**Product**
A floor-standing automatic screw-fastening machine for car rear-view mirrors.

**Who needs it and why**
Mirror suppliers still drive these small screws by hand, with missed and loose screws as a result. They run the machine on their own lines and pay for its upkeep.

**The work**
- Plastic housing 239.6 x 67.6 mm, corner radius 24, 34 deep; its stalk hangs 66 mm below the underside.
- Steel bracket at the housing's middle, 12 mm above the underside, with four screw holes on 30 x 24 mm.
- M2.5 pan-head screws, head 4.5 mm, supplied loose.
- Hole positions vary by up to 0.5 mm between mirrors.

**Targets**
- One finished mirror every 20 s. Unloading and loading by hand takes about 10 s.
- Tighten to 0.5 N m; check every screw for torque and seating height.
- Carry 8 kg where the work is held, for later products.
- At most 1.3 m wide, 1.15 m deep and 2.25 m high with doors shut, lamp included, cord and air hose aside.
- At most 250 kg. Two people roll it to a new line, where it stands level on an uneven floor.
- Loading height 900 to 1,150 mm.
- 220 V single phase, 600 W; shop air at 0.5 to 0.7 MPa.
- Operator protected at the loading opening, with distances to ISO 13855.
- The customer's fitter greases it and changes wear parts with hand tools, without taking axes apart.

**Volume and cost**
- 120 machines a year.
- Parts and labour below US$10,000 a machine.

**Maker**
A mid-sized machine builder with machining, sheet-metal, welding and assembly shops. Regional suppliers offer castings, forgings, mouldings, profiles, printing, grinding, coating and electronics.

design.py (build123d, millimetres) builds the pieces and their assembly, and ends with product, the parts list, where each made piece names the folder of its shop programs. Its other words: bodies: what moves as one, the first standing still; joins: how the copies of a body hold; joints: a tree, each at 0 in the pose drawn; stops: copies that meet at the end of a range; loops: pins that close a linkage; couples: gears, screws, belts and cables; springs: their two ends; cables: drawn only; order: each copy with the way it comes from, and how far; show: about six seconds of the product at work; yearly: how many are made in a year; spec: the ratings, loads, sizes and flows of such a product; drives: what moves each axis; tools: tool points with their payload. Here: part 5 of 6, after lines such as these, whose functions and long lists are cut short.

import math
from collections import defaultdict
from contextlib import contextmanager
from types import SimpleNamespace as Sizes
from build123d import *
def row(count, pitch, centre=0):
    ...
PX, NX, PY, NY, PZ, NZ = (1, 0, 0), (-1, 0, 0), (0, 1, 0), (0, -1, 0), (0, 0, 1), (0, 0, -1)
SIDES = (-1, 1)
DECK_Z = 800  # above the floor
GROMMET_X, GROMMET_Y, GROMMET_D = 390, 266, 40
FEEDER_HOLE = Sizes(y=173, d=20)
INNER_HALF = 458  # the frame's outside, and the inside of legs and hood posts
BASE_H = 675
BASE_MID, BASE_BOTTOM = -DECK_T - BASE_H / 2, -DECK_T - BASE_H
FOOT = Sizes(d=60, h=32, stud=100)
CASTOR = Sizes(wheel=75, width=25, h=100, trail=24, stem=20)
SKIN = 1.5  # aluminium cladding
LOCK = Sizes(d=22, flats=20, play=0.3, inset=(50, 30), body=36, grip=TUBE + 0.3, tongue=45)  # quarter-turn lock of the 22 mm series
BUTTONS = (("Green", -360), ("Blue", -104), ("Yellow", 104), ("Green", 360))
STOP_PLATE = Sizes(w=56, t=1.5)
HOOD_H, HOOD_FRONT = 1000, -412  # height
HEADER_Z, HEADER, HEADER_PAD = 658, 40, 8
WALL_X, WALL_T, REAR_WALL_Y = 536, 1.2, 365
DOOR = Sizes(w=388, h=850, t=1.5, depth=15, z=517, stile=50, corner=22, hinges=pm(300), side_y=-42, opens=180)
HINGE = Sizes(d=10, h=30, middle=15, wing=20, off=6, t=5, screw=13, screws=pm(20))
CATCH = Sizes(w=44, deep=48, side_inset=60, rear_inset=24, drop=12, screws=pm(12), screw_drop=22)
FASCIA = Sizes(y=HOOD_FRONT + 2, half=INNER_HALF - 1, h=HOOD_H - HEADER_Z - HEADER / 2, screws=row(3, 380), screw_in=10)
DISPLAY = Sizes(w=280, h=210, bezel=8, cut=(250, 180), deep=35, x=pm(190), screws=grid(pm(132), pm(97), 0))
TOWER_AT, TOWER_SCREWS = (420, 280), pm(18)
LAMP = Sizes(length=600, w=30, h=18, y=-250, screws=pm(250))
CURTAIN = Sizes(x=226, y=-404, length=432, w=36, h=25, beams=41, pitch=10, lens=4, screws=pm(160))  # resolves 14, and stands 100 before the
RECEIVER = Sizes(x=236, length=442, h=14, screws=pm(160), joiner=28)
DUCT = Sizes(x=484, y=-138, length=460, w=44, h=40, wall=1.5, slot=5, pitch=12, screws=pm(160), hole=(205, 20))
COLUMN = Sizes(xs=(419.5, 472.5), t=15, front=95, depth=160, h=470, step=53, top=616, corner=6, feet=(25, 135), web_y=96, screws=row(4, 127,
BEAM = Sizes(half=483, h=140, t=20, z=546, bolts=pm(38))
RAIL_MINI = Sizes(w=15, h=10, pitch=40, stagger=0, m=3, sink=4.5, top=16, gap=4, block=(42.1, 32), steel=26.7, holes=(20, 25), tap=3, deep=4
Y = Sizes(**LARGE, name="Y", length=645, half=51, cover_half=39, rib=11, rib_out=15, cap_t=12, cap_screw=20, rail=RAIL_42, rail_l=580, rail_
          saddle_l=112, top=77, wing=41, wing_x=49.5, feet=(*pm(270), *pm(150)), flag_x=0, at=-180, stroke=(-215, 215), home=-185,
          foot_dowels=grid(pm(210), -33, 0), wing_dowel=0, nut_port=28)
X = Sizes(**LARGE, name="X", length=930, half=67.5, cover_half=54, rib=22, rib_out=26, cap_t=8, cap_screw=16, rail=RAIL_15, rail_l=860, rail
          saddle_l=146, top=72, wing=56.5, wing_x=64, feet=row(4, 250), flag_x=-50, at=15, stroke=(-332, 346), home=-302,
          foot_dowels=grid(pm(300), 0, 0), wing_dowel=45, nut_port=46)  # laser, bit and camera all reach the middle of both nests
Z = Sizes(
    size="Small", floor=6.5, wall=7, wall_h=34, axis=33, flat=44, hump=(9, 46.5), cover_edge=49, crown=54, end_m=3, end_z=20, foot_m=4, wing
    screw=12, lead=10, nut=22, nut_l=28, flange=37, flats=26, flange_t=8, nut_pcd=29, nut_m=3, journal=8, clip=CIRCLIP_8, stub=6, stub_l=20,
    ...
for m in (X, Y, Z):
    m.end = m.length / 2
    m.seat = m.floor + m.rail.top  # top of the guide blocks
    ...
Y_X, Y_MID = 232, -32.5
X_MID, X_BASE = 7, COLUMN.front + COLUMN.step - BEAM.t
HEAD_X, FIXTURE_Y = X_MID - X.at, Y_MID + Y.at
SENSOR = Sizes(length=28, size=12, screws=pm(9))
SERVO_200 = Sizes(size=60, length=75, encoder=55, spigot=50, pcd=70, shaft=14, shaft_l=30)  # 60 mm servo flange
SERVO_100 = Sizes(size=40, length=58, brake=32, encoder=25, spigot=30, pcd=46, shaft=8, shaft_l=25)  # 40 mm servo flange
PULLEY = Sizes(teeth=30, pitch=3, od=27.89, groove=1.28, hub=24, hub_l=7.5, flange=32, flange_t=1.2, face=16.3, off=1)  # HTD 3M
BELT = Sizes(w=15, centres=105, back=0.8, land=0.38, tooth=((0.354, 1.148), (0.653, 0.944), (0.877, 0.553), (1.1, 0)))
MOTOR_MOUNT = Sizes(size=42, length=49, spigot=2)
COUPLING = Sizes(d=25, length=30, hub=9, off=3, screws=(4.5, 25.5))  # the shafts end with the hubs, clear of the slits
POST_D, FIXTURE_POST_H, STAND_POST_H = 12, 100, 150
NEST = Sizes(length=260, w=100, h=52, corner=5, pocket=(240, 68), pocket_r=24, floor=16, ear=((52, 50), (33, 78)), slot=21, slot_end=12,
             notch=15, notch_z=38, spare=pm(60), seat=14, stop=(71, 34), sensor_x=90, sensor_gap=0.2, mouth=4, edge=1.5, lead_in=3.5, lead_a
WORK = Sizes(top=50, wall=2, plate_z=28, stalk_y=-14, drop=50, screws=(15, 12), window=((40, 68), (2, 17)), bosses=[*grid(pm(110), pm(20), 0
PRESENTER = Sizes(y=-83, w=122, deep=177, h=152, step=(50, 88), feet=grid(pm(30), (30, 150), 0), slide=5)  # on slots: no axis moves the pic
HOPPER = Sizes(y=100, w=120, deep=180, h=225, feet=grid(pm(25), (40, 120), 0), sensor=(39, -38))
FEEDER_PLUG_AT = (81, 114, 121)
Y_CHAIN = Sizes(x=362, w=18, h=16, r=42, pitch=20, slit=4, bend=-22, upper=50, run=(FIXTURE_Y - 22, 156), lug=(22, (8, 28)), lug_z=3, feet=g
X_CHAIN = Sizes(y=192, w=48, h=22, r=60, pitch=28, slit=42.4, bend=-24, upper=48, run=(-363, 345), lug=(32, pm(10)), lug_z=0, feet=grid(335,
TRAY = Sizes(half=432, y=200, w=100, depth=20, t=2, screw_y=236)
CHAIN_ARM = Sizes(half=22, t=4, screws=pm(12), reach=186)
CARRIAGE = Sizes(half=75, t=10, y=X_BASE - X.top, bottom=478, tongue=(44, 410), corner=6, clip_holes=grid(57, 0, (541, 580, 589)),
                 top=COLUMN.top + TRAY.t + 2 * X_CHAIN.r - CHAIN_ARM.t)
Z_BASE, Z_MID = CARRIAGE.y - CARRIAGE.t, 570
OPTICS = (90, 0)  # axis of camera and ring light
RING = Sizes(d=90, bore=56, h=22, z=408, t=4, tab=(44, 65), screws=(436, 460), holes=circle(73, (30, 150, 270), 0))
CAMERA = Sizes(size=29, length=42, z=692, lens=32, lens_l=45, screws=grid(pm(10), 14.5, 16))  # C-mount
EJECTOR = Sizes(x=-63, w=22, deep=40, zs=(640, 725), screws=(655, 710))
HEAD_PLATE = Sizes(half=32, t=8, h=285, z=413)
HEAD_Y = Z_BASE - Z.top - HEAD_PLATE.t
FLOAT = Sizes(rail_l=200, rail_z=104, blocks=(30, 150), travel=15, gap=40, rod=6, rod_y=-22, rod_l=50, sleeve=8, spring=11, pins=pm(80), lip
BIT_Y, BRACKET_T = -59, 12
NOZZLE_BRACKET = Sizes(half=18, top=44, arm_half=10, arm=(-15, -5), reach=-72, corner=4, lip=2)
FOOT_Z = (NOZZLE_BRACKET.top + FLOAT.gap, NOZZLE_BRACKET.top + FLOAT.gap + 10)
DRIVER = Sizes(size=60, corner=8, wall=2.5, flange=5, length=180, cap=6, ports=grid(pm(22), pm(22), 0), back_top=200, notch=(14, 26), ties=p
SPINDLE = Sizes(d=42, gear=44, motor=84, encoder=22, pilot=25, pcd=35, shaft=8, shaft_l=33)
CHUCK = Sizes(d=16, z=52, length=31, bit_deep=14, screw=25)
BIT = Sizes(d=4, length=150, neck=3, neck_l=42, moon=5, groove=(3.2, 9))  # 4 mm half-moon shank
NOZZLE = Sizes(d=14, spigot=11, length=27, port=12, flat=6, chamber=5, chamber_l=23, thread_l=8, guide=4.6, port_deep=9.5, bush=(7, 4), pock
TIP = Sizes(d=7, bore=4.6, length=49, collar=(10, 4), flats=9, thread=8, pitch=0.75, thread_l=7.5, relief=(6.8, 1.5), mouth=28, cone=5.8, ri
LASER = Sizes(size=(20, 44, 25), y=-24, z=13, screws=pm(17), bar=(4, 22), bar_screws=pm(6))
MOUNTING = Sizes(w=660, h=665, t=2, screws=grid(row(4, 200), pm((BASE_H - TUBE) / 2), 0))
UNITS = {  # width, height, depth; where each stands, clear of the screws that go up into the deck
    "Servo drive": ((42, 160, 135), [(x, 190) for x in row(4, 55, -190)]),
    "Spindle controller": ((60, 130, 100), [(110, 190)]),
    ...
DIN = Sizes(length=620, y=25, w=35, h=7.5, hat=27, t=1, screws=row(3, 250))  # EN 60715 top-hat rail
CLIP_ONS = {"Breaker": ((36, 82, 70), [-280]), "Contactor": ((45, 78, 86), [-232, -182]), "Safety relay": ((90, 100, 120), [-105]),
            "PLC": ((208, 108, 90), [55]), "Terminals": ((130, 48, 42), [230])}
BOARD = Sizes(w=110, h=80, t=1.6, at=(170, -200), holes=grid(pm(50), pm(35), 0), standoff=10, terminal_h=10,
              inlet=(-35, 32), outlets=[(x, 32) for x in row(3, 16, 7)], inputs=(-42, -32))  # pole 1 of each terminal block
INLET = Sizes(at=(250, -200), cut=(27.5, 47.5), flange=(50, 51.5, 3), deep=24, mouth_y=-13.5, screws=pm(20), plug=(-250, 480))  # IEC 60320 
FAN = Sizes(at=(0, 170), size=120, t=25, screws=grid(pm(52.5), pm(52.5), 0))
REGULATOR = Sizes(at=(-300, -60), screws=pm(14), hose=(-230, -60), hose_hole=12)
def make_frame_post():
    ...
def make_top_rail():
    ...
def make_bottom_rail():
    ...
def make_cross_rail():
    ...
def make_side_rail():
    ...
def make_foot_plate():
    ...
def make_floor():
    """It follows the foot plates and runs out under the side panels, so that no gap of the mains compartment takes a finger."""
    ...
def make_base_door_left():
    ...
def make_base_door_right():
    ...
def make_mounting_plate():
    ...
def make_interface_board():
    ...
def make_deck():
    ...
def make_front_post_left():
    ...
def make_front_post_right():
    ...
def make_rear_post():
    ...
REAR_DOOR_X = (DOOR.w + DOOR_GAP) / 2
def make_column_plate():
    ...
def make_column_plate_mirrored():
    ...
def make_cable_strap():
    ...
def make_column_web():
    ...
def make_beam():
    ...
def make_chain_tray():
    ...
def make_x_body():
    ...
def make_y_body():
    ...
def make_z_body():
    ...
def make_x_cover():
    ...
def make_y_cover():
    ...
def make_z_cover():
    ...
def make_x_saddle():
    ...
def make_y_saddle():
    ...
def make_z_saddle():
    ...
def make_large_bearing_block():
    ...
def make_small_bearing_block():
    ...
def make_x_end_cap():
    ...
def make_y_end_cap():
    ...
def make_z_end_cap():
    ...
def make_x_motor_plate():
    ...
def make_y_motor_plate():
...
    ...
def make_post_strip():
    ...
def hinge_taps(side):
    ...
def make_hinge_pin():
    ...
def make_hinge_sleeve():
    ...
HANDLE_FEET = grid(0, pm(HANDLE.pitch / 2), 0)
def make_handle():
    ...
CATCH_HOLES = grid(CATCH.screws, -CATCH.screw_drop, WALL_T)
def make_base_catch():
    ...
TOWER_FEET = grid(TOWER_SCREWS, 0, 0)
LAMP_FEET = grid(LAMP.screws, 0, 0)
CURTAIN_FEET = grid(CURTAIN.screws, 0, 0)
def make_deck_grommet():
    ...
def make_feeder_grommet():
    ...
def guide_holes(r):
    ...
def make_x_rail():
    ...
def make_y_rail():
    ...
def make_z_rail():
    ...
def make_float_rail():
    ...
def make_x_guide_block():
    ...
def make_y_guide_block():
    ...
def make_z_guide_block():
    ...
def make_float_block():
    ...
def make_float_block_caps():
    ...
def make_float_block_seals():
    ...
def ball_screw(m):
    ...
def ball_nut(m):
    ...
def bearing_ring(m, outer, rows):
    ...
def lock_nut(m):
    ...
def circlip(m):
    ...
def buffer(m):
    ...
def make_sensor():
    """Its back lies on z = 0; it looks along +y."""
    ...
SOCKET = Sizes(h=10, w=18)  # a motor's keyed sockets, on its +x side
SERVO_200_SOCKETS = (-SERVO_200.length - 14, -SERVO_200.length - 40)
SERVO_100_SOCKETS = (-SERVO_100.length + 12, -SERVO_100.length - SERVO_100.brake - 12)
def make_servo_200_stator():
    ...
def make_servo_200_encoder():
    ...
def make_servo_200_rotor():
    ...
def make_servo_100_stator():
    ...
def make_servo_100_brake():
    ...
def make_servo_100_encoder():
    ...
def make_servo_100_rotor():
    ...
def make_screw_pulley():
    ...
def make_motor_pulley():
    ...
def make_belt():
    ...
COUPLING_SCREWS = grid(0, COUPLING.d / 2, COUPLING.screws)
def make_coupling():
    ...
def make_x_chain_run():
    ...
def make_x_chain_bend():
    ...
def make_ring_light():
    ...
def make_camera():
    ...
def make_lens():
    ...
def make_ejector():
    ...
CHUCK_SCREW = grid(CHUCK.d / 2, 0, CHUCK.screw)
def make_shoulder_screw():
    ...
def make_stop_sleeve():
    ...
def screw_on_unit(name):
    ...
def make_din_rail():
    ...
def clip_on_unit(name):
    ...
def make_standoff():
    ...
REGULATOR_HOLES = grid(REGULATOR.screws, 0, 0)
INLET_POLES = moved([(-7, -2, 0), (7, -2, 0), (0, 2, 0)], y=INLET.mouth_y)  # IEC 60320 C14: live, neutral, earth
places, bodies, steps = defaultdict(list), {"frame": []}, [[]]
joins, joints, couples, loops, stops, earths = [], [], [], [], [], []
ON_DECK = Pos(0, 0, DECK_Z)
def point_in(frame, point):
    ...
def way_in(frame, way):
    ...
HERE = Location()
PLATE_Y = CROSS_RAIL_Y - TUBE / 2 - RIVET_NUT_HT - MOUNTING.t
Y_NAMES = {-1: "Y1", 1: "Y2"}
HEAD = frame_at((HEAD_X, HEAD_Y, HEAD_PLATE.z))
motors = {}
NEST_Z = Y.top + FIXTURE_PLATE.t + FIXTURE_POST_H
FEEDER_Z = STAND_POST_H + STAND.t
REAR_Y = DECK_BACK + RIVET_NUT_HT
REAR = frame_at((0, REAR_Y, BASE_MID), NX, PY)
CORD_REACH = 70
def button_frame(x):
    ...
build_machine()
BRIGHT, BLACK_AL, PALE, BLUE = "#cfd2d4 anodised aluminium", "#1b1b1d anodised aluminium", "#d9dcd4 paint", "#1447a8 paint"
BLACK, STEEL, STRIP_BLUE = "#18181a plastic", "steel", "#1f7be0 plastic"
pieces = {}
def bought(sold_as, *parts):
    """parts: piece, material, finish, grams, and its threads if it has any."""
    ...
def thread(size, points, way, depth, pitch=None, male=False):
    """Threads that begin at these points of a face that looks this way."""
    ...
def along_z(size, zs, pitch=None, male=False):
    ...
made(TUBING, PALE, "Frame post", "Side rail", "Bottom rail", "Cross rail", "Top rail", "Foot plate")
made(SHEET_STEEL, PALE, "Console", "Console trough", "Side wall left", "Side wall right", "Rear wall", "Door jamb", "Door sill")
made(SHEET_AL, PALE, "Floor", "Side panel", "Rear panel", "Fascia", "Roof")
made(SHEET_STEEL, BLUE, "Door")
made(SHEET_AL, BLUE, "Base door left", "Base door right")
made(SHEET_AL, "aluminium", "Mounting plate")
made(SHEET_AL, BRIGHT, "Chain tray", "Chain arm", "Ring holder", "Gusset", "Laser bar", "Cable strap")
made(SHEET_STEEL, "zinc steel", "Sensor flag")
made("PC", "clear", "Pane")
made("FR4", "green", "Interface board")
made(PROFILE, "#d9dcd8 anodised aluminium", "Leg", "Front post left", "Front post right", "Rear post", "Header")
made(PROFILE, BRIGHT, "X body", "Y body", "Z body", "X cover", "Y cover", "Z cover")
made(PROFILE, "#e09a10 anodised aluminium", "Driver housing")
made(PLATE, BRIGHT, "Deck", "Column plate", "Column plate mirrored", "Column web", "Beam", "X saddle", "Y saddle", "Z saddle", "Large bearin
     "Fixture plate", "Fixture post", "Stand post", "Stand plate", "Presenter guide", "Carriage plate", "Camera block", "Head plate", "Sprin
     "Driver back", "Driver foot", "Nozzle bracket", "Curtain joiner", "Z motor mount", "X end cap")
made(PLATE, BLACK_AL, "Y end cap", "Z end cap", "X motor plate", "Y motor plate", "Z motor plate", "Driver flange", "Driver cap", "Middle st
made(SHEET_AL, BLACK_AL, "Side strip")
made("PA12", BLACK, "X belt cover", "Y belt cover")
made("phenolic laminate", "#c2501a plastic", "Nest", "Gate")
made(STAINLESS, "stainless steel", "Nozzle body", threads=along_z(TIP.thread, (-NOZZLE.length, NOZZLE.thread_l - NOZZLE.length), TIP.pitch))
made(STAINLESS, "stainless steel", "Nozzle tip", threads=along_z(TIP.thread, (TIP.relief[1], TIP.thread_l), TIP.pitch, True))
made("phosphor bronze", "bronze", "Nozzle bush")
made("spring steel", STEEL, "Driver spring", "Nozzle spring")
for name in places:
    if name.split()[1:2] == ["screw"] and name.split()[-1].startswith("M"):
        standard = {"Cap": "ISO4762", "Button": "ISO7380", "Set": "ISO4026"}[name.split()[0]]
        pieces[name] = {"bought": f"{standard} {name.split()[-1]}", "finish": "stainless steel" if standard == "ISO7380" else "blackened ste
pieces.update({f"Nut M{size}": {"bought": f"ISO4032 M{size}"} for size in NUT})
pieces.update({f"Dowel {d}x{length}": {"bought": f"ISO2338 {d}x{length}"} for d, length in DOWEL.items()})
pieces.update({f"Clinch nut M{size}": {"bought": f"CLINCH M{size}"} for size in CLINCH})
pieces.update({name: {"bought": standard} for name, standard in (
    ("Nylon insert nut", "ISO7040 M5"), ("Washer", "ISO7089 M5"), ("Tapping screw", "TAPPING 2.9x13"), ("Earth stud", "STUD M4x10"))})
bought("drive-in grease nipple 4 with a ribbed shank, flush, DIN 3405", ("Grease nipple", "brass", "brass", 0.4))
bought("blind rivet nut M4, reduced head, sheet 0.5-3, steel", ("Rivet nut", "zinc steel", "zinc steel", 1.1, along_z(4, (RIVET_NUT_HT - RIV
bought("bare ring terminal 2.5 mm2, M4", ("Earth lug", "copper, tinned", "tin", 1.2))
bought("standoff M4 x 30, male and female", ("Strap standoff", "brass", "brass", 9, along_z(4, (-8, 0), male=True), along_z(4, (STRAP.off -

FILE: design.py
bought("quarter-turn cabinet lock 22, square key, grip 40", ("Lock body", "zinc", "chrome", 55, along_z(LOCK.d, (0, LOCK.body), 1.5, True)),
       ("Lock ring", "zinc", "zinc steel", 9, along_z(LOCK.d, (0, 5), 1.5)), ("Lock tongue", "steel", "zinc steel", 60))

bought("levelling foot M12 x 100, 60 across, 7 kN", ("Levelling foot", "steel", "zinc steel", 200, along_z(12, (FOOT.h, FOOT.h + FOOT.stud), male=True)))
bought("swivel castor 75 with M12 stem, 100 kg", ("Castor", "steel", "zinc steel", 420, along_z(12, (0, CASTOR.stem), male=True)))
for name, length in (("Post strip", HOOD_H), ("Leg strip", BASE_H), ("Header strip", 2 * INNER_HALF)):
    bought(f"cover strip for 8 mm T-slot, cut to {length:g}", (name, "PVC", STRIP_BLUE, round(length * 0.022)))
bought("butt hinge 40 x 60, tapped M4 from behind", *[(name, "zinc", "#18181a paint", grams, thread(4, hinge_taps(side), PZ, HINGE.t))
                                                     for name, side, grams in (("Hinge pin", -1, 50), ("Hinge sleeve", 1, 38))])
bought("bow handle 96, M4", ("Handle", "aluminium", BLACK_AL, 30, thread(4, HANDLE_FEET, PZ, 10)))
bought("magnetic door catch with coded safety contact 24 V", ("Door catch", "aluminium", BRIGHT, 45, thread(4, CATCH_HOLES, NZ, 8)))
bought("magnetic catch 46, 4 kg", ("Base catch", "ABS", BLACK, 20))
bought("touch panel 10 inch 24 V 12 W", ("Display", "ABS", "#2a2c30 plastic", 1100, thread(3, DISPLAY.screws, PZ, DISPLAY.bezel - 1.5)))
bought("LED tower lamp 50, three colours and buzzer, 24 V 5 W", ("Tower lamp", "PC", "#d8d2c4 plastic", 330, thread(4, TOWER_FEET, NZ, 10)))
bought("LED work lamp 600, 24 V 9 W", ("Work lamp", "aluminium", "white plastic", 280, thread(4, LAMP_FEET, PZ, 8)))
for unit, sold_as, heads in (("Button", "push button 22 mm, 1 NO, 24 V", {"Green cap": "#0f8a3c", "Blue cap": "#1670d8", "Yellow cap": "#e0a010"}),
                             ("Stop", "emergency stop button 22 mm, 2 NC, 24 V", {"Stop head": "#d81e28"})):
    bought(sold_as, (f"{unit} barrel", "zinc", "chrome", 22, along_z(22, (-14, 0), 1.5, True)), (f"{unit} nut", "PA6", BLACK, 2, along_z(22, (-5, 0), 1.5)),
           (f"{unit} contacts", "PA6", BLACK, 28), *[(head, "PC", f"{colour} plastic", 4) for head, colour in heads.items()])
bought("emergency stop legend plate for 22 mm", ("Stop plate", "ABS", "#ecd810 plastic", 4))
bought("safety light curtain emitter, resolution 14, 41 beams at 10, 24 V 3 W", ("Curtain emitter", "aluminium", BRIGHT, 520, thread(4, CURTAIN_FEET, NZ, 8)),
       ("Curtain optics", "PC", BLACK, 60), ("Curtain plug", "PA6", BLACK, 20))
bought("safety light curtain receiver, resolution 14, 41 beams at 10, 24 V 3 W", ("Curtain receiver", "aluminium", BLACK_AL, 360))
bought("slotted wiring duct 44 x 40 with lid", ("Duct", "PVC", "#dcdcd6 plastic", 110), ("Duct lid", "PVC", "#dcdcd6 plastic", 50))
for name, hole in (("Deck grommet", GROMMET_D), ("Feeder grommet", FEEDER_HOLE.d), ("Duct grommet", DUCT.hole[1]), ("Cable bush", 12), ("Panel bush", 12)):
    bought(f"snap-in {name.lower()} for a hole of {hole}", (name, "PA6", BLACK, round(hole**2 / 300, 1)))

for m, rail, rail_kg, block_g in ((X, "linear guide HGH15CA", 1.45, 180), (Y, "linear guide MGW15C", 2.86, 143), (Z, "linear guide MGW12C", 1.49, 71)):
    screw_thread = along_z(m.journal, (m.lock_x, m.lock_x + m.lock[1] + 1.5), 1, True)
    bought(f"{rail}, rail {m.rail_l}", (f"{m.name} rail", "steel", STEEL, round(rail_kg * m.rail_l)),
           (f"{m.name} guide block", "steel", STEEL, block_g, thread(m.rail.tap, guide_holes(m.rail), PZ, m.rail.deep)))
    bought(f"ball screw {m.screw} x {m.lead} with flange nut, {m.length} long, ends machined",
           (f"{m.name} ball screw", "steel", STEEL, round(0.0056 * m.screw**2 * m.length), screw_thread), (f"{m.name} ball nut", "steel", STEEL, 12 * m.screw))
for m, tail, pair, rings in ((Y, "6001-2RS", "7001", {"inner": 6, "outer": 16}), (Z, "608-2RS", "708", {"inner": 3, "outer": 9})):
    bought(f"deep-groove ball bearing {tail}", *[(f"{m.size} tail bearing {part}", "steel", STEEL, g) for part, g in rings.items()])
    bought(f"angular-contact ball bearings {pair}, sealed matched pair", *[(f"{m.size} bearing pair {part}", "steel", STEEL, 2 * g) for part, g in rings.items()])
    bought(f"bearing lock nut M{m.journal} x 1", (f"{m.size} lock nut", "steel", "blackened steel", m.journal - 3, along_z(m.journal, (0, m.lock[1]), 1)))
    bought(f"circlip DIN 471 for a shaft of {m.journal}", (f"{m.size} circlip", "spring steel", "blackened steel", 0.5))
    bought(f"urethane buffer ring {m.nut - 2} x {m.screw + 2} x {m.buffer}", (f"{m.size} buffer", "TPU", BLACK, 2))
bought(f"miniature linear guide MGN15C, rail {FLOAT.rail_l}", ("Float rail", "steel", STEEL, 212),
       ("Float block", "steel", STEEL, 53, thread(3, guide_holes(RAIL_MINI), PZ, RAIL_MINI.deep)), ("Float block caps", "acetal (POM)", "#1c7a4a plastic", 5),
       ("Float block seals", "TPU", "#b01c24 plastic", 1))
bought("inductive proximity sensor, flat, 4 mm, 24 V NPN", ("Axis sensor", "ABS", BLACK, 12))
bought("AC servo motor 200 W 220 V, 0.64 N m, 17-bit encoder", ("Servo 200 stator", "aluminium", "#7d8084 anodised aluminium", 640),
       ("Servo 200 encoder", "PA6", BLACK, 110), ("Servo 200 rotor", "steel", STEEL, 250))
bought("AC servo motor 100 W 220 V, 0.32 N m, 24 V brake, 17-bit encoder", ("Servo 100 stator", "aluminium", BLACK_AL, 300), ("Servo 100 brake", "steel", BLACK_AL, 200),
       ("Servo 100 encoder", "PA6", BLACK, 50), ("Servo 100 rotor", "steel", STEEL, 110))
for name, shaft in (("Screw pulley", Y.stub), ("Motor pulley", SERVO_200.shaft)):
    bought(f"timing pulley HTD 3M, 30 teeth, bore {shaft}", (name, "aluminium", BRIGHT, 32, thread(4, [(0, PULLEY.hub / 2, PULLEY.hub_l / 2)], PY, (PULLEY.hub - shaft) / 2)))
bought("timing belt HTD 300-3M-15", ("Belt", "rubber CR", "black rubber", 11))
bought("beam coupling 25 x 30, bores 6 and 8", ("Coupling", "aluminium", BRIGHT, 28, thread(4, COUPLING_SCREWS, PY, (COUPLING.d - SERVO_100.shaft) / 2)))
bought("cable chain 10 x 12, R42, with end brackets", ("Y chain run", "PA6-GF30", BLACK, 50), ("Y chain bend left", "PA6-GF30", BLACK, 40), ("Y chain bend right", "PA6-GF30", BLACK, 40))
bought("cable chain 18 x 42, R60, with end brackets", ("X chain run", "PA6-GF30", BLACK, 130), ("X chain bend", "PA6-GF30", BLACK, 260))

bought("horizontal toggle clamp GH-201, 27 kg", ("Clamp base", "steel", "zinc steel", 12), ("Clamp arm", "steel", "zinc steel", 14), ("Clamp pad", "TPU", "#c8b860 plastic", 0.5),
       ("Clamp link", "steel", "zinc steel", 2.5), ("Clamp handle", "steel", "zinc steel", 9), ("Clamp grip", "PVC", "#e01820 plastic", 3))
bought("torque hinge 18 x 22, 0.1 N m", ("Gate hinge fixed", "stainless steel", "stainless steel", 3), ("Gate hinge leaf", "stainless steel", "stainless steel", 1.8))
bought("capacitive part sensor M6, flush, 1.5 mm, 24 V NPN", ("Part sensor", "stainless steel", "stainless steel", 8, along_z(6, (0, NEST.floor - NEST.sensor_gap), male=True)))
bought("rear-view mirror, the work", ("Mirror housing", "ABS", BLACK, 130), ("Mirror bracket", "steel", "zinc steel", 18))
bought("rail screw presenter for M2.5, 24 V 5 W", ("Presenter case", "steel", "#e2dfcc paint", 2400, thread(4, PRESENTER.feet, NZ, 8)),
       ("Presenter lid", "PC", "#26262a plastic", 90), ("Presenter escapement", "stainless steel", "stainless steel", 55))
bought("screw hopper 0.8 l with chute and level sensor, 24 V 5 W", ("Hopper", "stainless steel", "stainless steel", 2200, thread(4, HOPPER.feet, NZ, 8)),
       ("Hopper sensor", "ABS", BLACK, 6))
bought("pluggable terminal block, 5 poles, plug and socket", ("Feeder plug", "PA6", "#2c9a50 plastic", 14))
bought("LED ring light 90, 24 V 5 W", ("Ring light", "aluminium", BLACK_AL, 140, thread(3, RING.holes, PZ, 7)))
bought("GigE camera 29 x 29, 5 MP, C-mount, PoE 3 W", ("Camera", "aluminium", BLACK_AL, 68, thread(3, CAMERA.screws, PY, 5), along_z(25.4, (0, 5), 0.79)))
bought("C-mount lens 35 mm", ("Lens", "aluminium", BLACK_AL, 85, along_z(25.4, (0, 4), 0.79, True)))
bought("vacuum ejector with 24 V 1 W valve and vacuum switch", ("Ejector", "PBT-GF30", "#c8c8c4 plastic", 95))
bought("brushless motor 42, 24 V 100 W, with encoder and 5:1 planetary gearbox", ("Spindle gearbox", "steel", STEEL, 200, thread(3, SPINDLE_HOLES, NZ, 7)),
       ("Spindle output", "steel", STEEL, 90), ("Spindle stator", "steel", BLACK_AL, 480), ("Spindle rotor", "steel", STEEL, 150))
bought("quick chuck for 4 mm half-moon bits, bore 8", ("Chuck", "steel", STEEL, 38, thread(4, CHUCK_SCREW, PX, (CHUCK.d - SPINDLE.shaft) / 2)))
bought("driver bit PH1, 4 mm half-moon, 150 long, hardened", ("Bit", "steel", STEEL, 13))
bought("push-in fitting M5 for 6 mm hose", ("Hose fitting", "brass", "nickel", 5, along_z(5, (-3, 0), male=True)))
bought("laser distance sensor 100 mm, 24 V 1 W", ("Laser sensor", "aluminium", BLACK_AL, 45))
bought("shoulder screw 6 x 50, M5", ("Shoulder screw", "steel", "blackened steel", 14, along_z(5, (-9.5, 0), male=True)))
bought("spacer sleeve 8 x 6.2 x 25", ("Stop sleeve", "steel", "zinc steel", 4))

for name, sold_as, grams in (
    ("Servo drive", "servo drive 220 V 200 W, 1.6 A, 5 A peak, with a control supply of its own, STO, safe stop, speed and position limits and a safe brake output", 850),
    ("Spindle controller", "screwdriver controller 24 V, 6 A, 15 A peak, with STO", 550), ("Vision computer", "fanless vision computer 24 V 35 W", 1400),
    ("Power supply", "power supply 220 V to 24 V 8.8 A", 660), ("Spindle supply", "power supply 220 V to 24 V 25 A", 950), ("Mains filter", "mains filter 250 V 10 A", 200),
    ("Breaker", "circuit breaker C10, 2 poles, 230 V", 220), ("Contactor", "contactor 9 A with mirror contact, coil 24 V", 360),
    ("Safety relay", "configurable safety relay 24 V, 20 safe inputs, 20 safe outputs", 480), ("PLC", "PLC 24 V with 4 pulse axes, 36 in, 24 out", 700),
    ("Terminals", "terminal blocks 2.5 mm2, row of 25, with earth blocks and a fuse for each 24 V branch, one slow of 10 A, one of 4 A and the others of 2 A", 220),
):
    bought(sold_as, (name, "PC-ABS", "#8b8f94 plastic", grams))
bought(f"DIN rail 35 x 7.5, cut to {DIN.length}", ("DIN rail", "steel", "zinc steel", 185))
bought("standoff M3 x 10, male and female", ("Standoff", "brass", "brass", 2, along_z(3, (-6, 0), male=True), along_z(3, (BOARD.standoff - 7, BOARD.standoff))))
bought("mains inlet IEC C14 with switch and slow 10 A fuse, 250 V", ("Mains inlet", "PA6", BLACK, 24), ("Inlet pin", "brass", "nickel", 2))
bought("insulating boot for a mains inlet", ("Inlet boot", "TPE", "black rubber", 14))
bought("IEC C13 connector 250 V 10 A, on the mains cord", ("Mains connector", "PVC", BLACK, 24), ("Connector contact", "brass", "brass", 2))
bought("mains plug 250 V 10 A with earth, on the mains cord", ("Mains plug", "PVC", BLACK, 40))
bought("fan 120 x 25, 24 V 3 W", ("Fan", "PBT-GF30", BLACK, 140))
bought("air filter regulator G1/4 with gauge, 0.7 MPa", ("Air regulator", "aluminium", "#c8c8c4 paint", 260, thread(4, REGULATOR_HOLES, NZ, 8)))
pieces["Mirror housing"]["prop"] = pieces["Mirror bracket"]["prop"] = True
pieces["Belt"]["flexible"] = pieces["Clamp pad"]["flexible"] = True

# 220 V, 3 A: inlet with switch and fuse > filter > breaker > 24 V supply and the drives' control supplies, which stay on;
#   breaker > two contactors in series > four servo drives (5 A peak each, 0.75 mm2) and the spindle's supply.
#   Each drive has a motor cable, with earth, and an encoder cable: X, Y1, Y2, Z. The Z drive works its motor's brake from its
#   safe brake output, which cuts both poles whenever the motor is without torque.
# Earth: inlet > earth blocks, which grip the DIN rail on the bare mounting plate > a lug each on frame, deck, floor, console, base doors, side and rear panels.
#   The hood holds only 24 V gear and the motors' sheathed cables.
# 24 V, 6.6 A of 8.8: supply > terminals with 2 A fuses > PLC, safety relay, fan, presenter, hopper, interface board and the Z drive's brake output;
#   with a 4 A fuse > vision computer, which takes 2.1 A with its display and the camera.
#   One display hangs on the PLC and one on the vision computer, each with its 24 V in the same cable.
#   Interface board > vacuum valve, ring light, work lamp. The vacuum switch has a lead of its own from the PLC: 24 V, 0 V and signal.
#   PLC inputs, 33 of 36 < 12 axis sensors, 2 part sensors, laser sensor, vacuum switch, 3 buttons, screw ready, ready and alarm of
#   4 drives, screw good and bad, 3 from the safety relay.
#   PLC outputs, 20 of 24 > pulse and direction of 4 drives, servo on, alarm reset, 3 to the spindle, 4 to the tower lamp, 3 to the interface board.
# 24 V, 15 A of 25 at the peak, 1.5 mm2: spindle's supply > terminal with a slow 10 A fuse > spindle controller > one cable with the spindle's phases and encoder.
# Safety relay, each on two channels of its own < emergency stop, each light curtain, each door's two contacts in series, and the X drive's
#   safe signals for the half in which the head is; also the blue reset button and both contactors' mirror contacts.
#   A broken curtain stops its own slide and takes its torque off (SS1, STO). Head and spindle go on only in the other half, held there at a
#   safe speed (SLP, SLS); else they stop too. The station's green button starts it again. No mains is switched.
#   A door stops every drive and the spindle in the same way; the emergency stop then drops both contactors too. Both need the reset button.
# PoE, 48 V, 0.1 A: vision computer > camera. Air, 0.6 MPa: regulator > valve and ejector > nozzle.
cables = []
BEND_RADIUS = 3.4  # in diameters
MOTOR_D, SIGNAL_D, LEAD_D, HOSE_D = 7, 6, 3, 6
RISER_OUT = 60


def cable(d, *way, finish="black rubber"):
    """way: corners above the deck, which are rounded, and the names of the bodies that the corners after them are fast to."""
    body, corners = "frame", []
    for item in way:
        if isinstance(item, str):
            body = item
        else:
            corners.append((body, Vector(*item)))
    heading = [(b - a).normalized() for (_, a), (_, b) in zip(corners, corners[1:])]
    through = [(*corners[0], heading[0])]
    for (body, corner), before, after in zip(corners[1:], heading, heading[1:]):
        setback = BEND_RADIUS * d * math.tan(math.radians(before.get_angle(after)) / 2)
        through += [(body, corner - before * setback, before), (body, corner + after * setback, after)][: 1 + (setback > 0.5)]
    through.append((*corners[-1], heading[-1]))
    cables.append({"d": d, "finish": finish, "through": [[body, point_in(ON_DECK, tuple(p)), way_in(HERE, tuple(w))] for body, p, w in through]})


LOOM_Y, EARTH_GREEN = -195, "#6fa82c rubber"
taken = defaultdict(int)


def socket(name, k=1, copy=0, aside=(0, 0)):
    """A unit's socket, or the next free terminal on its front."""
    if name in UNITS:
        (_, h, deep), spots = UNITS[name]
        return (spots[copy][0] + aside[0], PLATE_Y - deep - 6, BASE_MID + spots[copy][1] + (k - 1) * h / 4 + aside[1])
    taken[name, copy] += 1
    (w, h, deep), xs = CLIP_ONS[name]
    line, column = divmod(taken[name, copy] - 1, int(w // 9))
    return (xs[copy] + row(int(w // 9), 9)[column], PLATE_Y - deep, BASE_MID + DIN.y + 0.28 * h - 5 - 8 * line)


def on_board(terminal):
    return (BOARD.at[0] + terminal[0], PLATE_Y - BOARD.standoff - BOARD.t - BOARD.terminal_h, BASE_MID + BOARD.at[1] + terminal[1])


def loom(port):
    """From a socket forward into the next layer of the loom."""
    taken["loom"] += 1
    return [port, (port[0], LOOM_Y - 7 * (taken["loom"] % 32), port[2])]


def from_below(port, x, y):
    """From a socket round the mounting plate to the point under a hole in the deck."""
    start = loom(port)
    past = math.copysign(max(abs(x), MOUNTING.w / 2 + 12 + taken["loom"] % 4 * 7), x or 1)
    return [*start, (past, start[1][1], port[2]), (past, y, port[2]), *([(x, y, port[2])] if past != x else [])]


def link(d, a, b, finish="#55585c rubber"):
    start = loom(a)
    cable(d, *start, (b[0], start[1][1], b[2]), b, finish=finish)


def grommet(side, out, back):
    return side * (GROMMET_X + out), GROMMET_Y + back


def riser(port, side, slot):
    """Through a grommet and aside, to rise behind the column. Gives the corners, and where it rises."""
    x, y = grommet(side, *slot)
    start = [*port, (x, y, port[-1][2])] if isinstance(port, list) else from_below(port, x, y)
    return [*start, (x, y, 44 - slot[0]), (x + side * RISER_OUT, y, 84 - slot[0])], x + side * RISER_OUT, y


def wire_y(side, drive):
    name, socket_x = Y_NAMES[side], side * (Y_X + BELT.centres + SERVO_200.size / 2 + SOCKET.h)
    for k, (d, along, slot) in enumerate(zip((MOTOR_D, SIGNAL_D), SERVO_200_SOCKETS, ((11, -8), (4, -13)))):
        x, y = grommet(side, *slot)
        motor_y, lane = Y_MID + Y.end + along, side * (GROMMET_X + 17 - 3 * k)
        cable(d, *from_below(socket("Servo drive", k, drive), x, y), (x, y, Y.axis + 10 * k), (lane, motor_y, Y.axis), (socket_x, motor_y, Y.axis))
    for k, along in enumerate(Y.sensor_xs):
        x, y = grommet(side, -4, 3.2 * k - 9)
        lane = side * (Y_X + Y.half + 2.5 + 3.3 * k)
        cable(LEAD_D, *from_below(socket("PLC"), x, y), (x, y, 6.5), (lane, y, 6.5), (lane, Y_MID + along, 6.5), (lane, Y_MID + along, Y.sensor_z - SENSOR.size / 2))
    c, (x, y) = Y_CHAIN, grommet(side, -7, -12.5)
    low, bend = c.h / 2, FIXTURE_Y + c.bend
    sensor = (side * (Y_X + NEST.sensor_x), FIXTURE_Y, NEST_Z - 14)
    cable(LEAD_D, *from_below(socket("PLC"), x, y), (x, y, low), (x, c.run[1] + 60, 6), (side * c.x, c.run[1] + 30, 6), (side * c.x, c.run[1] - 10, low), name,
          *chain_loop(c, lambda u, z: (side * c.x, bend + u, z), 0), (side * c.x, bend + c.upper + 14, low + 2 * c.r), (side * c.x, bend + c.upper + 14, sensor[2] - 40),
          (*sensor[:2], sensor[2] - 25), sensor)


def chain_loop(c, place, lift):
    """Corners round a chain's bend; place takes the distance from the bend's middle along the runs, and the height."""
    r = (c.r - lift) / math.cos(math.radians(15))
    return [place(-r * math.sin(math.radians(a)), c.h / 2 + c.r - r * math.cos(math.radians(a))) for a in range(15, 180, 30)]


def wire_x(drive):
    back, z = X_BASE - X.axis + SERVO_200.size / 2 + SOCKET.h, BEAM.z + BELT.centres
    for k, (d, along, slot) in enumerate(zip((MOTOR_D, SIGNAL_D), SERVO_200_SOCKETS, ((5, 11), (-4, 11)))):
        start, x, y = riser(socket("Servo drive", k, drive), -1, slot)
        end, lane = X_MID - X.end - along, back + 25 + 7 * k
        cable(d, *start, (x, y, z), (x, lane, z), (end, lane, z), (end, back, z))
    for k, along in enumerate(X.sensor_xs):
        start, x, y = riser(socket("PLC"), -1, (14 - 3.3 * k, 0))
        z, lane = COLUMN.top + 2.5, X_BASE + 4 + 4 * k
        cable(LEAD_D, *start, (x, y, z), (x, lane, z), (X_MID - along, lane, z), (X_MID - along, X_BASE - X.sensor_z + SENSOR.size / 2, z))


def to_head(d, port, slot, across, lift, *rest, **words):
    """Up behind the right column, through the X chain and out over the chain arm; the x of rest is measured from the head's middle."""
    c, (start, x, y) = X_CHAIN, riser(port, 1, slot)
    floor, lane = COLUMN.top + TRAY.t, c.y + across
    low, bend = floor + c.h / 2 + lift, HEAD_X + c.bend
    rest = [p if isinstance(p, str) else (HEAD_X + p[0], *p[1:]) for p in rest]
    out = (HEAD_X + 72 + across, lane, low + 2 * (c.r - lift))
    cable(d, *start, (x, y, low), (x, lane, low), (c.run[1] + 20, lane, low), "X",
          *chain_loop(c, lambda u, z: (bend + u, lane, floor + z), lift), out, (out[0], 110, out[2]), *rest, **words)

def wire_head(drive):
    arm = CARRIAGE.top + CHAIN_ARM.t
    motor_y, face = Z_BASE - Z.axis, Z_MID + Z.end + Z.plate_t + MOTOR_MOUNT.length
    for k, (d, along, slot) in enumerate(zip((MOTOR_D, SIGNAL_D), SERVO_100_SOCKETS, ((4, -4), (12, 0)))):
        to_head(d, socket("Servo drive", k, drive), slot, -4 * (1 - 2 * k), -4, (68 + 8 * k, motor_y, face - along), (SERVO_100.size / 2 + SOCKET.h, motor_y, face - along))
    brake = face + SERVO_100.length + SERVO_100.brake / 2
    to_head(LEAD_D, socket("Servo drive", 0, drive, (0, -10)), (-7, -2.5), 1.5, 4, (60, motor_y, brake), (SERVO_100.size / 2, motor_y, brake))
    camera_top = CAMERA.z + CAMERA.length + 8
    to_head(SIGNAL_D, socket("Vision computer", 2), (11, 8), 17, -4, (*OPTICS, camera_top + 55), (*OPTICS, camera_top))
    stator_top = HEAD_PLATE.z + FOOT_Z[1] + DRIVER.flange + SPINDLE.gear + SPINDLE.motor + SPINDLE.encoder
    to_head(MOTOR_D, socket("Spindle controller", 2), (4, 4), 11, 4, (52, 40, arm + 30), (52, -20, arm + 90), "Driver", (0, HEAD_Y + BIT_Y, arm + 110), (0, HEAD_Y + BIT_Y, stator_top))
    ports = [(EJECTOR.x, Z_BASE - y, EJECTOR.zs[1] + 10) for y in (10, 30)]
    hose_x, hose_z = -REGULATOR.hose[0], BASE_MID + REGULATOR.hose[1]
    outlet = (-REGULATOR.at[0] - 32, REAR_Y + SKIN + 25, BASE_MID + REGULATOR.at[1])
    air = [outlet, (hose_x, outlet[1], hose_z), (hose_x, GROMMET_Y + 12, hose_z)]
    to_head(HOSE_D, air, (3, 12), -17, -4, (ports[0][0], 100, arm + 34), (*ports[0][:2], arm + 34), ports[0], finish="#2a6fd0 plastic")
    to_head(4, on_board(BOARD.outlets[0]), (-4, 13), -11, -4, (ports[1][0] - 8, 92, arm + 46), (*ports[1][:2], arm + 46), ports[1])
    switch = (ports[1][0] - 4, *ports[1][1:])  # beside the valve's lead, in the same plug
    to_head(LEAD_D, socket("PLC"), (-13, 5), -5.7, 4, (switch[0] - 10, 96, arm + 60), (*switch[:2], arm + 60), switch)
    ring = (OPTICS[0] - 8, OPTICS[1] + RING.d / 2 - 1, RING.z - RING.h / 2)
    to_head(LEAD_D, on_board(BOARD.outlets[1]), (-4, 7), 5, 4, (ring[0], CARRIAGE.y + 1, arm + 15), (ring[0], CARRIAGE.y + 1, ring[2]), ring)
    for k, along in enumerate(Z.sensor_xs):
        x, z = -Z.half - 2.5 - 3.3 * k, Z_MID + along
        to_head(LEAD_D, socket("PLC"), (-9, 10 - 3.3 * k), -17 + 4 * k, 4, (x, 84 + 4 * k, arm + 8), (x, Z_BASE - 10, arm + 8), (x, Z_BASE - 10, z), (x, Z_BASE - Z.sensor_z + SENSOR.size / 2, z))
    laser = (LASER_SCREWS[0][0] - LASER.size[0] / 2, HEAD_Y + LASER.y + 10, HEAD_PLATE.z + LASER.z + LASER.size[2] / 2)
    to_head(4, socket("PLC"), (-3, 2), -2, 4, (laser[0], 76, arm + 20), (laser[0], 30, arm + 90), "Z", (*laser[:2], arm + 110), laser)
    fitting = (HEAD_X - NOZZLE.flat - 4, HEAD_Y + BIT_Y, HEAD_PLATE.z + NOZZLE_BRACKET.arm[0] - NOZZLE.port)
    vacuum = (HEAD_X + EJECTOR.x, Z_BASE - EJECTOR.deep - 10, sum(EJECTOR.screws) / 2)
    arch = [("X", (-80, -40, 730), (-0.2, -0.3, 1)), ("X", (-106, -62, 790), (-1, -0.4, 0)), ("X", (-128, fitting[1], 730), NZ)]  # pays out as Z goes down
    hose = [("X", vacuum, NY), *arch, ("Nozzle", (-135, fitting[1], 625), (-0.2, 0, -1)), ("Nozzle", (-160, fitting[1], 500), NZ), ("Nozzle", (-100, fitting[1], 396), (1, 0, -0.4)),
            ("Nozzle", (fitting[0] - 16, *fitting[1:]), PX), ("Nozzle", fitting, PX)]
    cables.append({"d": HOSE_D, "finish": "#e4e4e0 plastic", "through": [[body, point_in(ON_DECK, p), list(way)] for body, p, way in hose]})


def wire_guards(side):
    hole, slots = DUCT.y + DUCT.hole[0], row(int(DUCT.length / DUCT.pitch) - 1, DUCT.pitch, DUCT.y)

    def in_duct(across, back, slot):
        x = side * (DUCT.x + across)
        return [*from_below(socket("Safety relay"), x, hole + back), (x, hole + back, 20 + back), (x, slot, 20 + back)]

    plug = (side * (CURTAIN.x + CURTAIN.length / 2 + 7), CURTAIN.y, CURTAIN.h + 16)
    cable(4, *in_duct(-5, 0, slots[0]), (side * (INNER_HALF - 14), slots[0], 20), (plug[0], plug[1] + 26, plug[2] + 24), (*plug[:2], plug[2] + 16), plug)
    corner, bar = side * (WALL_X - 12), (side * (INNER_HALF - 22), CURTAIN.y + CURTAIN.w / 2, HEADER_Z - HEADER / 2 - RECEIVER.h / 2)
    cable(4, *in_duct(0, 4, slots[0]), (corner, slots[0], 24), (corner, slots[0], bar[2]), (bar[0], slots[0], bar[2]), bar)
    catch_y, low, x = DOOR.side_y - DOOR.w / 2 + CATCH.side_inset, DOOR.z - DOOR.h / 2 - CATCH.screw_drop - 7, side * (WALL_X - WALL_T - 4)
    high, over = 2 * DOOR.z - low, HOOD_H - 12 + 2 * side
    slot = min(slots, key=lambda y: abs(y - catch_y))
    cable(LEAD_D, *in_duct(5, -3, slot), (x, slot, 17), (x, slot, low))
    cable(LEAD_D, *in_duct(1, -5, slots[0]), (x, slots[0], 15), (x, slots[0], over), (x, catch_y, over), (x, catch_y, high))
    start, x, y = riser(socket("Safety relay"), -1, (11 + 1.6 * side, 6 - 1.6 * side))
    end = (side * (REAR_DOOR_X - DOOR.w / 2 + CATCH.rear_inset), REAR_WALL_Y - WALL_T - 4)
    cable(LEAD_D, *start, (x, y, over), (*end, over), (*end, high))
    x, y, z, magnet = 2 * side, FEEDER_HOLE.y + 4, STAND_POST_H - 10, (end[0], REAR_WALL_Y - DOOR.depth - 5)
    cable(LEAD_D, *from_below(socket("Safety relay"), x, y), (x, y, z), (*magnet, z), (*magnet, DOOR.z - DOOR.h / 2 + 14))


def wire_hood():
    under = HOOD_H - 30
    for k, x_at in enumerate(DISPLAY.x):
        start, x, y = riser(socket("Vision computer", 0) if k else socket("PLC"), -1, (-11, 6 - 6 * k))
        end = (x_at, FASCIA.y + DISPLAY.deep + 8, HOOD_H - FASCIA.h / 2 - 50)
        cable(5, *start, (x, y, under - 7 * k), (x, LAMP.y - 40, under - 7 * k), (x_at, LAMP.y - 40, end[2]), end)
    start, x, y = riser(on_board(BOARD.outlets[2]), -1, (0, 2))
    cable(4, *start, (x, y, HOOD_H - LAMP.h / 2), (x, LAMP.y, HOOD_H - LAMP.h / 2), (-LAMP.length / 2, LAMP.y, HOOD_H - LAMP.h / 2))
    start, x, y = riser(socket("PLC"), 1, (-13, -1))
    cable(4, *start, (x, y, under - 100), (*TOWER_AT, under), (*TOWER_AT, HOOD_H + SKIN + 4))


def wire_feeder():
    x, y, z = FEEDER_PLUG_AT
    for unit, lane in (("Terminals", -2.2), ("PLC", 2.2)):
        cable(4, *from_below(socket(unit), lane, FEEDER_HOLE.y - 2), (lane, FEEDER_HOLE.y - 2, 30), (x + lane, y, 70), (x + lane, y, z - 14))
    for half, at, lane in ((PRESENTER.w / 2, y - 36, -3), (HOPPER.w / 2, y + 30, 3)):
        cable(LEAD_D, (x, y + lane, z + 14), (x, y + lane, z + 30), (x, at, FEEDER_Z + 30), (half, at, FEEDER_Z + 30))


def wire_base():
    for x, unit, raised in [*[(x, "Safety relay" if colour == "Blue" else "PLC", 0) for colour, x in BUTTONS], (0, "Safety relay", STOP_PLATE.t)]:
        behind, turn = [point_in(ON_DECK.inverse() * button_frame(x), (5, 0, raised - depth)) for depth in (47, 70)]
        start = loom(socket(unit))
        cable(LEAD_D, *start, (turn[0], start[1][1], turn[2]), turn, behind)
    x, z = -FAN.at[0] - 50, BASE_MID + FAN.at[1] + 40
    cable(LEAD_D, *from_below(socket("Terminals"), x, GROMMET_Y - 60), (x, GROMMET_Y + 10, z), (x, REAR_Y - FAN.t, z))
    ports = (socket("Mains filter", 0, aside=(-5, 0)), socket("Mains filter", 0, aside=(5, 0)), socket("Terminals"))
    for (u, v, _), port, finish in zip(INLET_POLES, ports, ("#6b4226 rubber", "#2a5fb0 rubber", EARTH_GREEN)):
        x, y, z = point_in(ON_DECK.inverse() * REAR, (INLET.at[0] + u, INLET.at[1] + v, SKIN - INLET.deep - 8))
        cable(LEAD_D, *from_below(port, x, GROMMET_Y - 75), (x, GROMMET_Y, z), (x, y, z), finish=finish)
    (x, y), z, floor = INLET.plug, BASE_MID + INLET.at[1] + INLET.mouth_y, MOTOR_D / 2 - DECK_Z
    cable(MOTOR_D, (x, REAR_Y + SKIN + 52, z), (x, y, z), (x, y, floor + 12), (x + CORD_REACH, y, floor + 12), (x + CORD_REACH, y + CORD_REACH - 16, floor + 12))
    link(MOTOR_D, socket("Mains filter", 2), socket("Breaker"))
    link(4, socket("Mains filter", 1), socket("Terminals"), EARTH_GREEN)
    link(5, socket("Breaker"), socket("Power supply", 0))
    link(5, socket("Power supply", 2), socket("Terminals"))
    link(5, socket("Breaker"), socket("Contactor"))
    link(5, socket("Contactor"), socket("Contactor", copy=1))
    link(5, socket("Contactor", copy=1), socket("Spindle supply", 0))
    link(5, socket("Spindle supply", 2), socket("Terminals"))
    link(5, socket("Terminals"), socket("Spindle controller", 0))
    for k in range(2):
        link(4, socket("Safety relay"), socket("Contactor", copy=k))
    for k in range(4):
        for d, port, aside in ((5, socket("Contactor", copy=1), (-5, 8)), (4, socket("Breaker"), (5, 8)), (4, socket("PLC"), (-5, -8)), (5, socket("Safety relay"), (5, -8))):
            link(d, port, socket("Servo drive", 2, k, aside))
    for port in (socket("PLC"), socket("Safety relay"), socket("Vision computer", 0, aside=(20, 0)), on_board(BOARD.inlet)):
        link(4, socket("Terminals"), port)
    link(LEAD_D, socket("Terminals"), socket("Servo drive", 0, 3, (0, 10)))  # 24 V for the Z brake
    for port in (on_board(BOARD.inputs), socket("Spindle controller", 1), socket("Vision computer", 1, aside=(-20, 0))):
        link(4, socket("PLC"), port)
    for port in (socket("Spindle controller", 1, aside=(8, 0)), socket("PLC")):
        link(LEAD_D, socket("Safety relay"), port)


def wire_earth():
    for body, f in earths:
        end, bend, off = [point_in(f, (RING_TERMINAL_BARE_L - RING_TERMINAL_BARE_B / 2 + u, 0, RING_TERMINAL_BARE_TUBE / 2 + w)) for u, w in ((0, 0), (25, 0), (25, 60))]
        if off[1] > PLATE_Y:  # behind the mounting plate
            start = from_below(socket("Terminals"), *off[:2])
        else:
            start = loom(socket("Terminals"))
            start += [(off[0], start[1][1], off[2] - 120 * (body != "frame"))]  # a door's lead hangs in a loop
        cable(LEAD_D, *start, body, off, bend, end, finish=EARTH_GREEN)


wire_x(0)
wire_y(-1, 1)
wire_y(1, 2)
wire_head(3)
for side in SIDES:
    wire_guards(side)
wire_hood()
wire_feeder()
wire_base()
wire_earth()


def float_spring_ends(copy, low_body, high_body, z):
    return {"copy": copy, "from": [low_body, point_in(HEAD, (0, FLOAT.rod_y, z))], "to": [high_body, point_in(HEAD, (0, FLOAT.rod_y, z + FLOAT.gap))]}


def ball_drive(name, m, torque, **words):
    force = 2 * math.pi * torque * 1000 * SCREW_EFFICIENCY / m.lead
    return {"joint": name, "by": motors[name], "rated": round(force), "peak": round(3 * force), "speed": 600, **words}


SCREW_EFFICIENCY = 0.87
TIP_Z = NOZZLE_BRACKET.arm[0] - NOZZLE.length - TIP.length
PICK = {"X": -HEAD_X, "Z": FEEDER_Z + PRESENTER.step[1] + 3 - HEAD_PLATE.z - TIP_Z}
UNDER_BIT = HEAD_Y + BIT_Y - FIXTURE_Y
VACUUM = {"of": "air", "bar": 0.6, "bore": 0.4,  # 0.6 bar below the room, from the tip's mouth round the bit to the hose; its valve is in the ejector
          "in": point_in(HEAD, (0, BIT_Y, TIP_Z + 2)), "out": point_in(HEAD, (-NOZZLE.flat - 2, BIT_Y, NOZZLE_BRACKET.arm[0] - NOZZLE.port))}
TOUCH_Z = NEST_Z + WORK.plate_z - HEAD_PLATE.z - TIP_Z  # the nozzle lands on the work
SEATING = CHUCK.z + CHUCK.bit_deep - BIT.length - TIP_Z - 0.4  # and floats so far while the bit drives the screw home
CHECK_Z = NEST_Z + NEST.h + 8 - HEAD_PLATE.z - TIP_Z  # the screw is within the laser's range, and the nozzle clears the nest


def fasten(side, turns):
    """The camera finds the work on that side, the head takes a screw at the presenter and sets it, and the laser checks its height."""
    slide, (x, y) = Y_NAMES[side], WORK.screws
    over = side * (Y_X + x) - HEAD_X
    return [
        {"move": {"X": side * Y_X - OPTICS[0] - HEAD_X, slide: OPTICS[1] - FIXTURE_Y}, "seconds": 0.9},
        {"move": {"X": PICK["X"], slide: UNDER_BIT - y}, "seconds": 0.9},
        {"move": {"Z": PICK["Z"]}, "seconds": 0.2},
        {"move": {"Z": 0}, "seconds": 0.2},
        {"move": {"X": over}, "seconds": 0.6},
        {"move": {"Z": TOUCH_Z}, "seconds": 0.3},
        {"move": {"Z": TOUCH_Z - SEATING, "Nozzle": SEATING, "Spindle": 360 * turns}, "seconds": 0.6},
        {"move": {"Z": 0, "Nozzle": 0}, "seconds": 0.3},
        {"move": {"X": over - LASER_SCREWS[0][0] + LASER.size[0] / 2, slide: HEAD_Y + LASER.y - FIXTURE_Y - y}, "seconds": 0.3},
        {"move": {"Z": CHECK_Z}, "seconds": 0.25},
        {"move": {"Z": 0}, "seconds": 0.25},
    ]


def copies(name, piece):
    return [place * piece for place in places[name]]


if __name__ == "__main__":
    assembly = Compound(children=[
        *copies("Frame post", make_frame_post()),  # Frame post
        *copies("Side rail", make_side_rail()),  # Side rail
        *copies("Bottom rail", make_bottom_rail()),  # Bottom rail
        *copies("Cross rail", make_cross_rail()),  # Cross rail
        *copies("Top rail", make_top_rail()),  # Top rail
        *copies("Foot plate", make_foot_plate()),  # Foot plate
        *copies("Base door left", make_base_door_left()),  # Base door left
        *copies("Hinge pin", make_hinge_pin()),  # Hinge pin
        *copies("Hinge sleeve", make_hinge_sleeve()),  # Hinge sleeve
        *copies("Base door right", make_base_door_right()),  # Base door right
        *copies("Rivet nut", make_rivet_nut_nut()),  # Rivet nut
        *copies("Handle", make_handle()),  # Handle
        *copies("Lock body", make_lock_body()),  # Lock body
        *copies("Lock ring", make_lock_ring()),  # Lock ring
        *copies("Lock tongue", make_lock_tongue()),  # Lock tongue
        *copies("Earth stud", make_earth_stud()),  # Earth stud
        *copies("Earth lug", make_ring_terminal_bare_lug()),  # Earth lug
        *copies("Nut M4", make_nut(4)),  # Nut M4
        *copies("Base catch", make_base_catch()),  # Base catch
        *copies("Tapping screw", make_tapping_screw()),  # Tapping screw
        *copies("Floor", make_floor()),  # Floor
        *copies("Castor", make_castor()),  # Castor
        *copies("Nut M12", make_nut(12)),  # Nut M12
        *copies("Levelling foot", make_levelling_foot()),  # Levelling foot
        *copies("Mounting plate", make_mounting_plate()),  # Mounting plate
        *copies("Clinch nut M4", make_clinch_nut(4)),  # Clinch nut M4
        *copies("Clinch nut M3", make_clinch_nut(3)),  # Clinch nut M3
        *copies("Servo drive", screw_on_unit("Servo drive")),  # Servo drive
        *copies("Spindle controller", screw_on_unit("Spindle controller")),  # Spindle controller
        *copies("Vision computer", screw_on_unit("Vision computer")),  # Vision computer
        *copies("Power supply", screw_on_unit("Power supply")),  # Power supply
        *copies("Spindle supply", screw_on_unit("Spindle supply")),  # Spindle supply
        *copies("Mains filter", screw_on_unit("Mains filter")),  # Mains filter
        *copies("DIN rail", make_din_rail()),  # DIN rail
        *copies("Breaker", clip_on_unit("Breaker")),  # Breaker
        *copies("Contactor", clip_on_unit("Contactor")),  # Contactor
        *copies("Safety relay", clip_on_unit("Safety relay")),  # Safety relay
        *copies("PLC", clip_on_unit("PLC")),  # PLC
        *copies("Terminals", clip_on_unit("Terminals")),  # Terminals
        *copies("Standoff", make_standoff()),  # Standoff
        *copies("Interface board", make_interface_board()),  # Interface board
        *copies("Deck", make_deck()),  # Deck
        *copies("Column web", make_column_web()),  # Column web
        *copies("Column plate", make_column_plate()),  # Column plate
        *copies("Column plate mirrored", make_column_plate_mirrored()),  # Column plate mirrored
        *copies("Front post left", make_front_post_left()),  # Front post left
        *copies("Rear post", make_rear_post()),  # Rear post
        *copies("Front post right", make_front_post_right()),  # Front post right
        *copies("Stand post", make_stand_post()),  # Stand post
        *copies("Deck grommet", make_deck_grommet()),  # Deck grommet
        *copies("Feeder grommet", make_feeder_grommet()),  # Feeder grommet
        *copies("Nut M8", make_nut(8)),  # Nut M8
        *copies("Post strip", make_post_strip()),  # Post strip
        *copies("Strap standoff", make_strap_standoff()),  # Strap standoff
        *copies("Cable strap", make_cable_strap()),  # Cable strap
        *copies("Y body", make_y_body()),  # Y body
        *copies("Y rail", make_y_rail()),  # Y rail
        *copies("Y guide block", make_y_guide_block()),  # Y guide block
        *copies("Y saddle", make_y_saddle()),  # Y saddle
        *copies("Grease nipple", make_grease_nipple()),  # Grease nipple
        *copies("Y ball screw", ball_screw(Y)),  # Y ball screw
        *copies("Y ball nut", ball_nut(Y)),  # Y ball nut
        *copies("Large buffer", buffer(Y)),  # Large buffer
        *copies("Large bearing block", make_large_bearing_block()),  # Large bearing block
        *copies("Large tail bearing inner", bearing_ring(Y, False, 1)),  # Large tail bearing inner
        *copies("Large tail bearing outer", bearing_ring(Y, True, 1)),  # Large tail bearing outer
        *copies("Large bearing pair inner", bearing_ring(Y, False, 2)),  # Large bearing pair inner
        *copies("Large bearing pair outer", bearing_ring(Y, True, 2)),  # Large bearing pair outer
        *copies("Large circlip", circlip(Y)),  # Large circlip
        *copies("Large lock nut", lock_nut(Y)),  # Large lock nut
        *copies("Y end cap", make_y_end_cap()),  # Y end cap
        *copies("Axis sensor", make_sensor()),  # Axis sensor
        *copies("Sensor flag", make_sensor_flag()),  # Sensor flag
        *copies("Y motor plate", make_y_motor_plate()),  # Y motor plate
        *copies("Servo 200 stator", make_servo_200_stator()),  # Servo 200 stator
        *copies("Servo 200 encoder", make_servo_200_encoder()),  # Servo 200 encoder
        *copies("Servo 200 rotor", make_servo_200_rotor()),  # Servo 200 rotor
        *copies("Nylon insert nut", make_nylon_insert_nut()),  # Nylon insert nut
        *copies("Screw pulley", make_screw_pulley()),  # Screw pulley
        *copies("Motor pulley", make_motor_pulley()),  # Motor pulley
        *copies("Belt", make_belt()),  # Belt
        *copies("Y belt cover", make_y_belt_cover()),  # Y belt cover
        *copies("Y cover", make_y_cover()),  # Y cover
        *copies("Beam", make_beam()),  # Beam
        *copies("X body", make_x_body()),  # X body
        *copies("X rail", make_x_rail()),  # X rail
        *copies("X guide block", make_x_guide_block()),  # X guide block
        *copies("X saddle", make_x_saddle()),  # X saddle
        *copies("X ball screw", ball_screw(X)),  # X ball screw
        *copies("X ball nut", ball_nut(X)),  # X ball nut
        *copies("X end cap", make_x_end_cap()),  # X end cap
        *copies("X motor plate", make_x_motor_plate()),  # X motor plate
        *copies("X belt cover", make_x_belt_cover()),  # X belt cover
        *copies("X cover", make_x_cover()),  # X cover
        *copies("Z body", make_z_body()),  # Z body
        *copies("Z rail", make_z_rail()),  # Z rail
        *copies("Z guide block", make_z_guide_block()),  # Z guide block
        *copies("Z saddle", make_z_saddle()),  # Z saddle
        *copies("Z ball screw", ball_screw(Z)),  # Z ball screw
        *copies("Z ball nut", ball_nut(Z)),  # Z ball nut
        *copies("Small buffer", buffer(Z)),  # Small buffer
        *copies("Small bearing block", make_small_bearing_block()),  # Small bearing block
        *copies("Small tail bearing inner", bearing_ring(Z, False, 1)),  # Small tail bearing inner
        *copies("Small tail bearing outer", bearing_ring(Z, True, 1)),  # Small tail bearing outer
        *copies("Small bearing pair inner", bearing_ring(Z, False, 2)),  # Small bearing pair inner
        *copies("Small bearing pair outer", bearing_ring(Z, True, 2)),  # Small bearing pair outer
        *copies("Small circlip", circlip(Z)),  # Small circlip
        *copies("Small lock nut", lock_nut(Z)),  # Small lock nut
        *copies("Z end cap", make_z_end_cap()),  # Z end cap
        *copies("Z motor plate", make_z_motor_plate()),  # Z motor plate
        *copies("Coupling", make_coupling()),  # Coupling
        *copies("Z motor mount", make_z_motor_mount()),  # Z motor mount
        *copies("Servo 100 stator", make_servo_100_stator()),  # Servo 100 stator
        *copies("Servo 100 brake", make_servo_100_brake()),  # Servo 100 brake
        *copies("Servo 100 encoder", make_servo_100_encoder()),  # Servo 100 encoder
        *copies("Servo 100 rotor", make_servo_100_rotor()),  # Servo 100 rotor
        *copies("Z cover", make_z_cover()),  # Z cover
        *copies("Carriage plate", make_carriage_plate()),  # Carriage plate
        *copies("Ejector", make_ejector()),  # Ejector
        *copies("Ring holder", make_ring_holder()),  # Ring holder
        *copies("Ring light", make_ring_light()),  # Ring light
        *copies("Camera block", make_camera_block()),  # Camera block
        *copies("Camera", make_camera()),  # Camera
        *copies("Lens", make_lens()),  # Lens
        *copies("Chain tray", make_chain_tray()),  # Chain tray
        *copies("Chain arm", make_chain_arm()),  # Chain arm
        *copies("X chain run", make_x_chain_run()),  # X chain run
        *copies("X chain bend", make_x_chain_bend()),  # X chain bend
        *copies("Head plate", make_head_plate()),  # Head plate
        *copies("Float rail", make_float_rail()),  # Float rail
        *copies("Float block", make_float_block()),  # Float block
        *copies("Float block caps", make_float_block_caps()),  # Float block caps
        *copies("Float block seals", make_float_block_seals()),  # Float block seals
        *copies("Spring block", make_spring_block()),  # Spring block
        *copies("Laser bar", make_laser_bar()),  # Laser bar
        *copies("Nozzle bracket", make_nozzle_bracket()),  # Nozzle bracket
        *copies("Stop sleeve", make_stop_sleeve()),  # Stop sleeve
        *copies("Nozzle spring", make_nozzle_spring()),  # Nozzle spring
        *copies("Driver foot", make_driver_foot()),  # Driver foot
        *copies("Shoulder screw", make_shoulder_screw()),  # Shoulder screw
        *copies("Driver back", make_driver_back()),  # Driver back
        *copies("Gusset", make_gusset()),  # Gusset
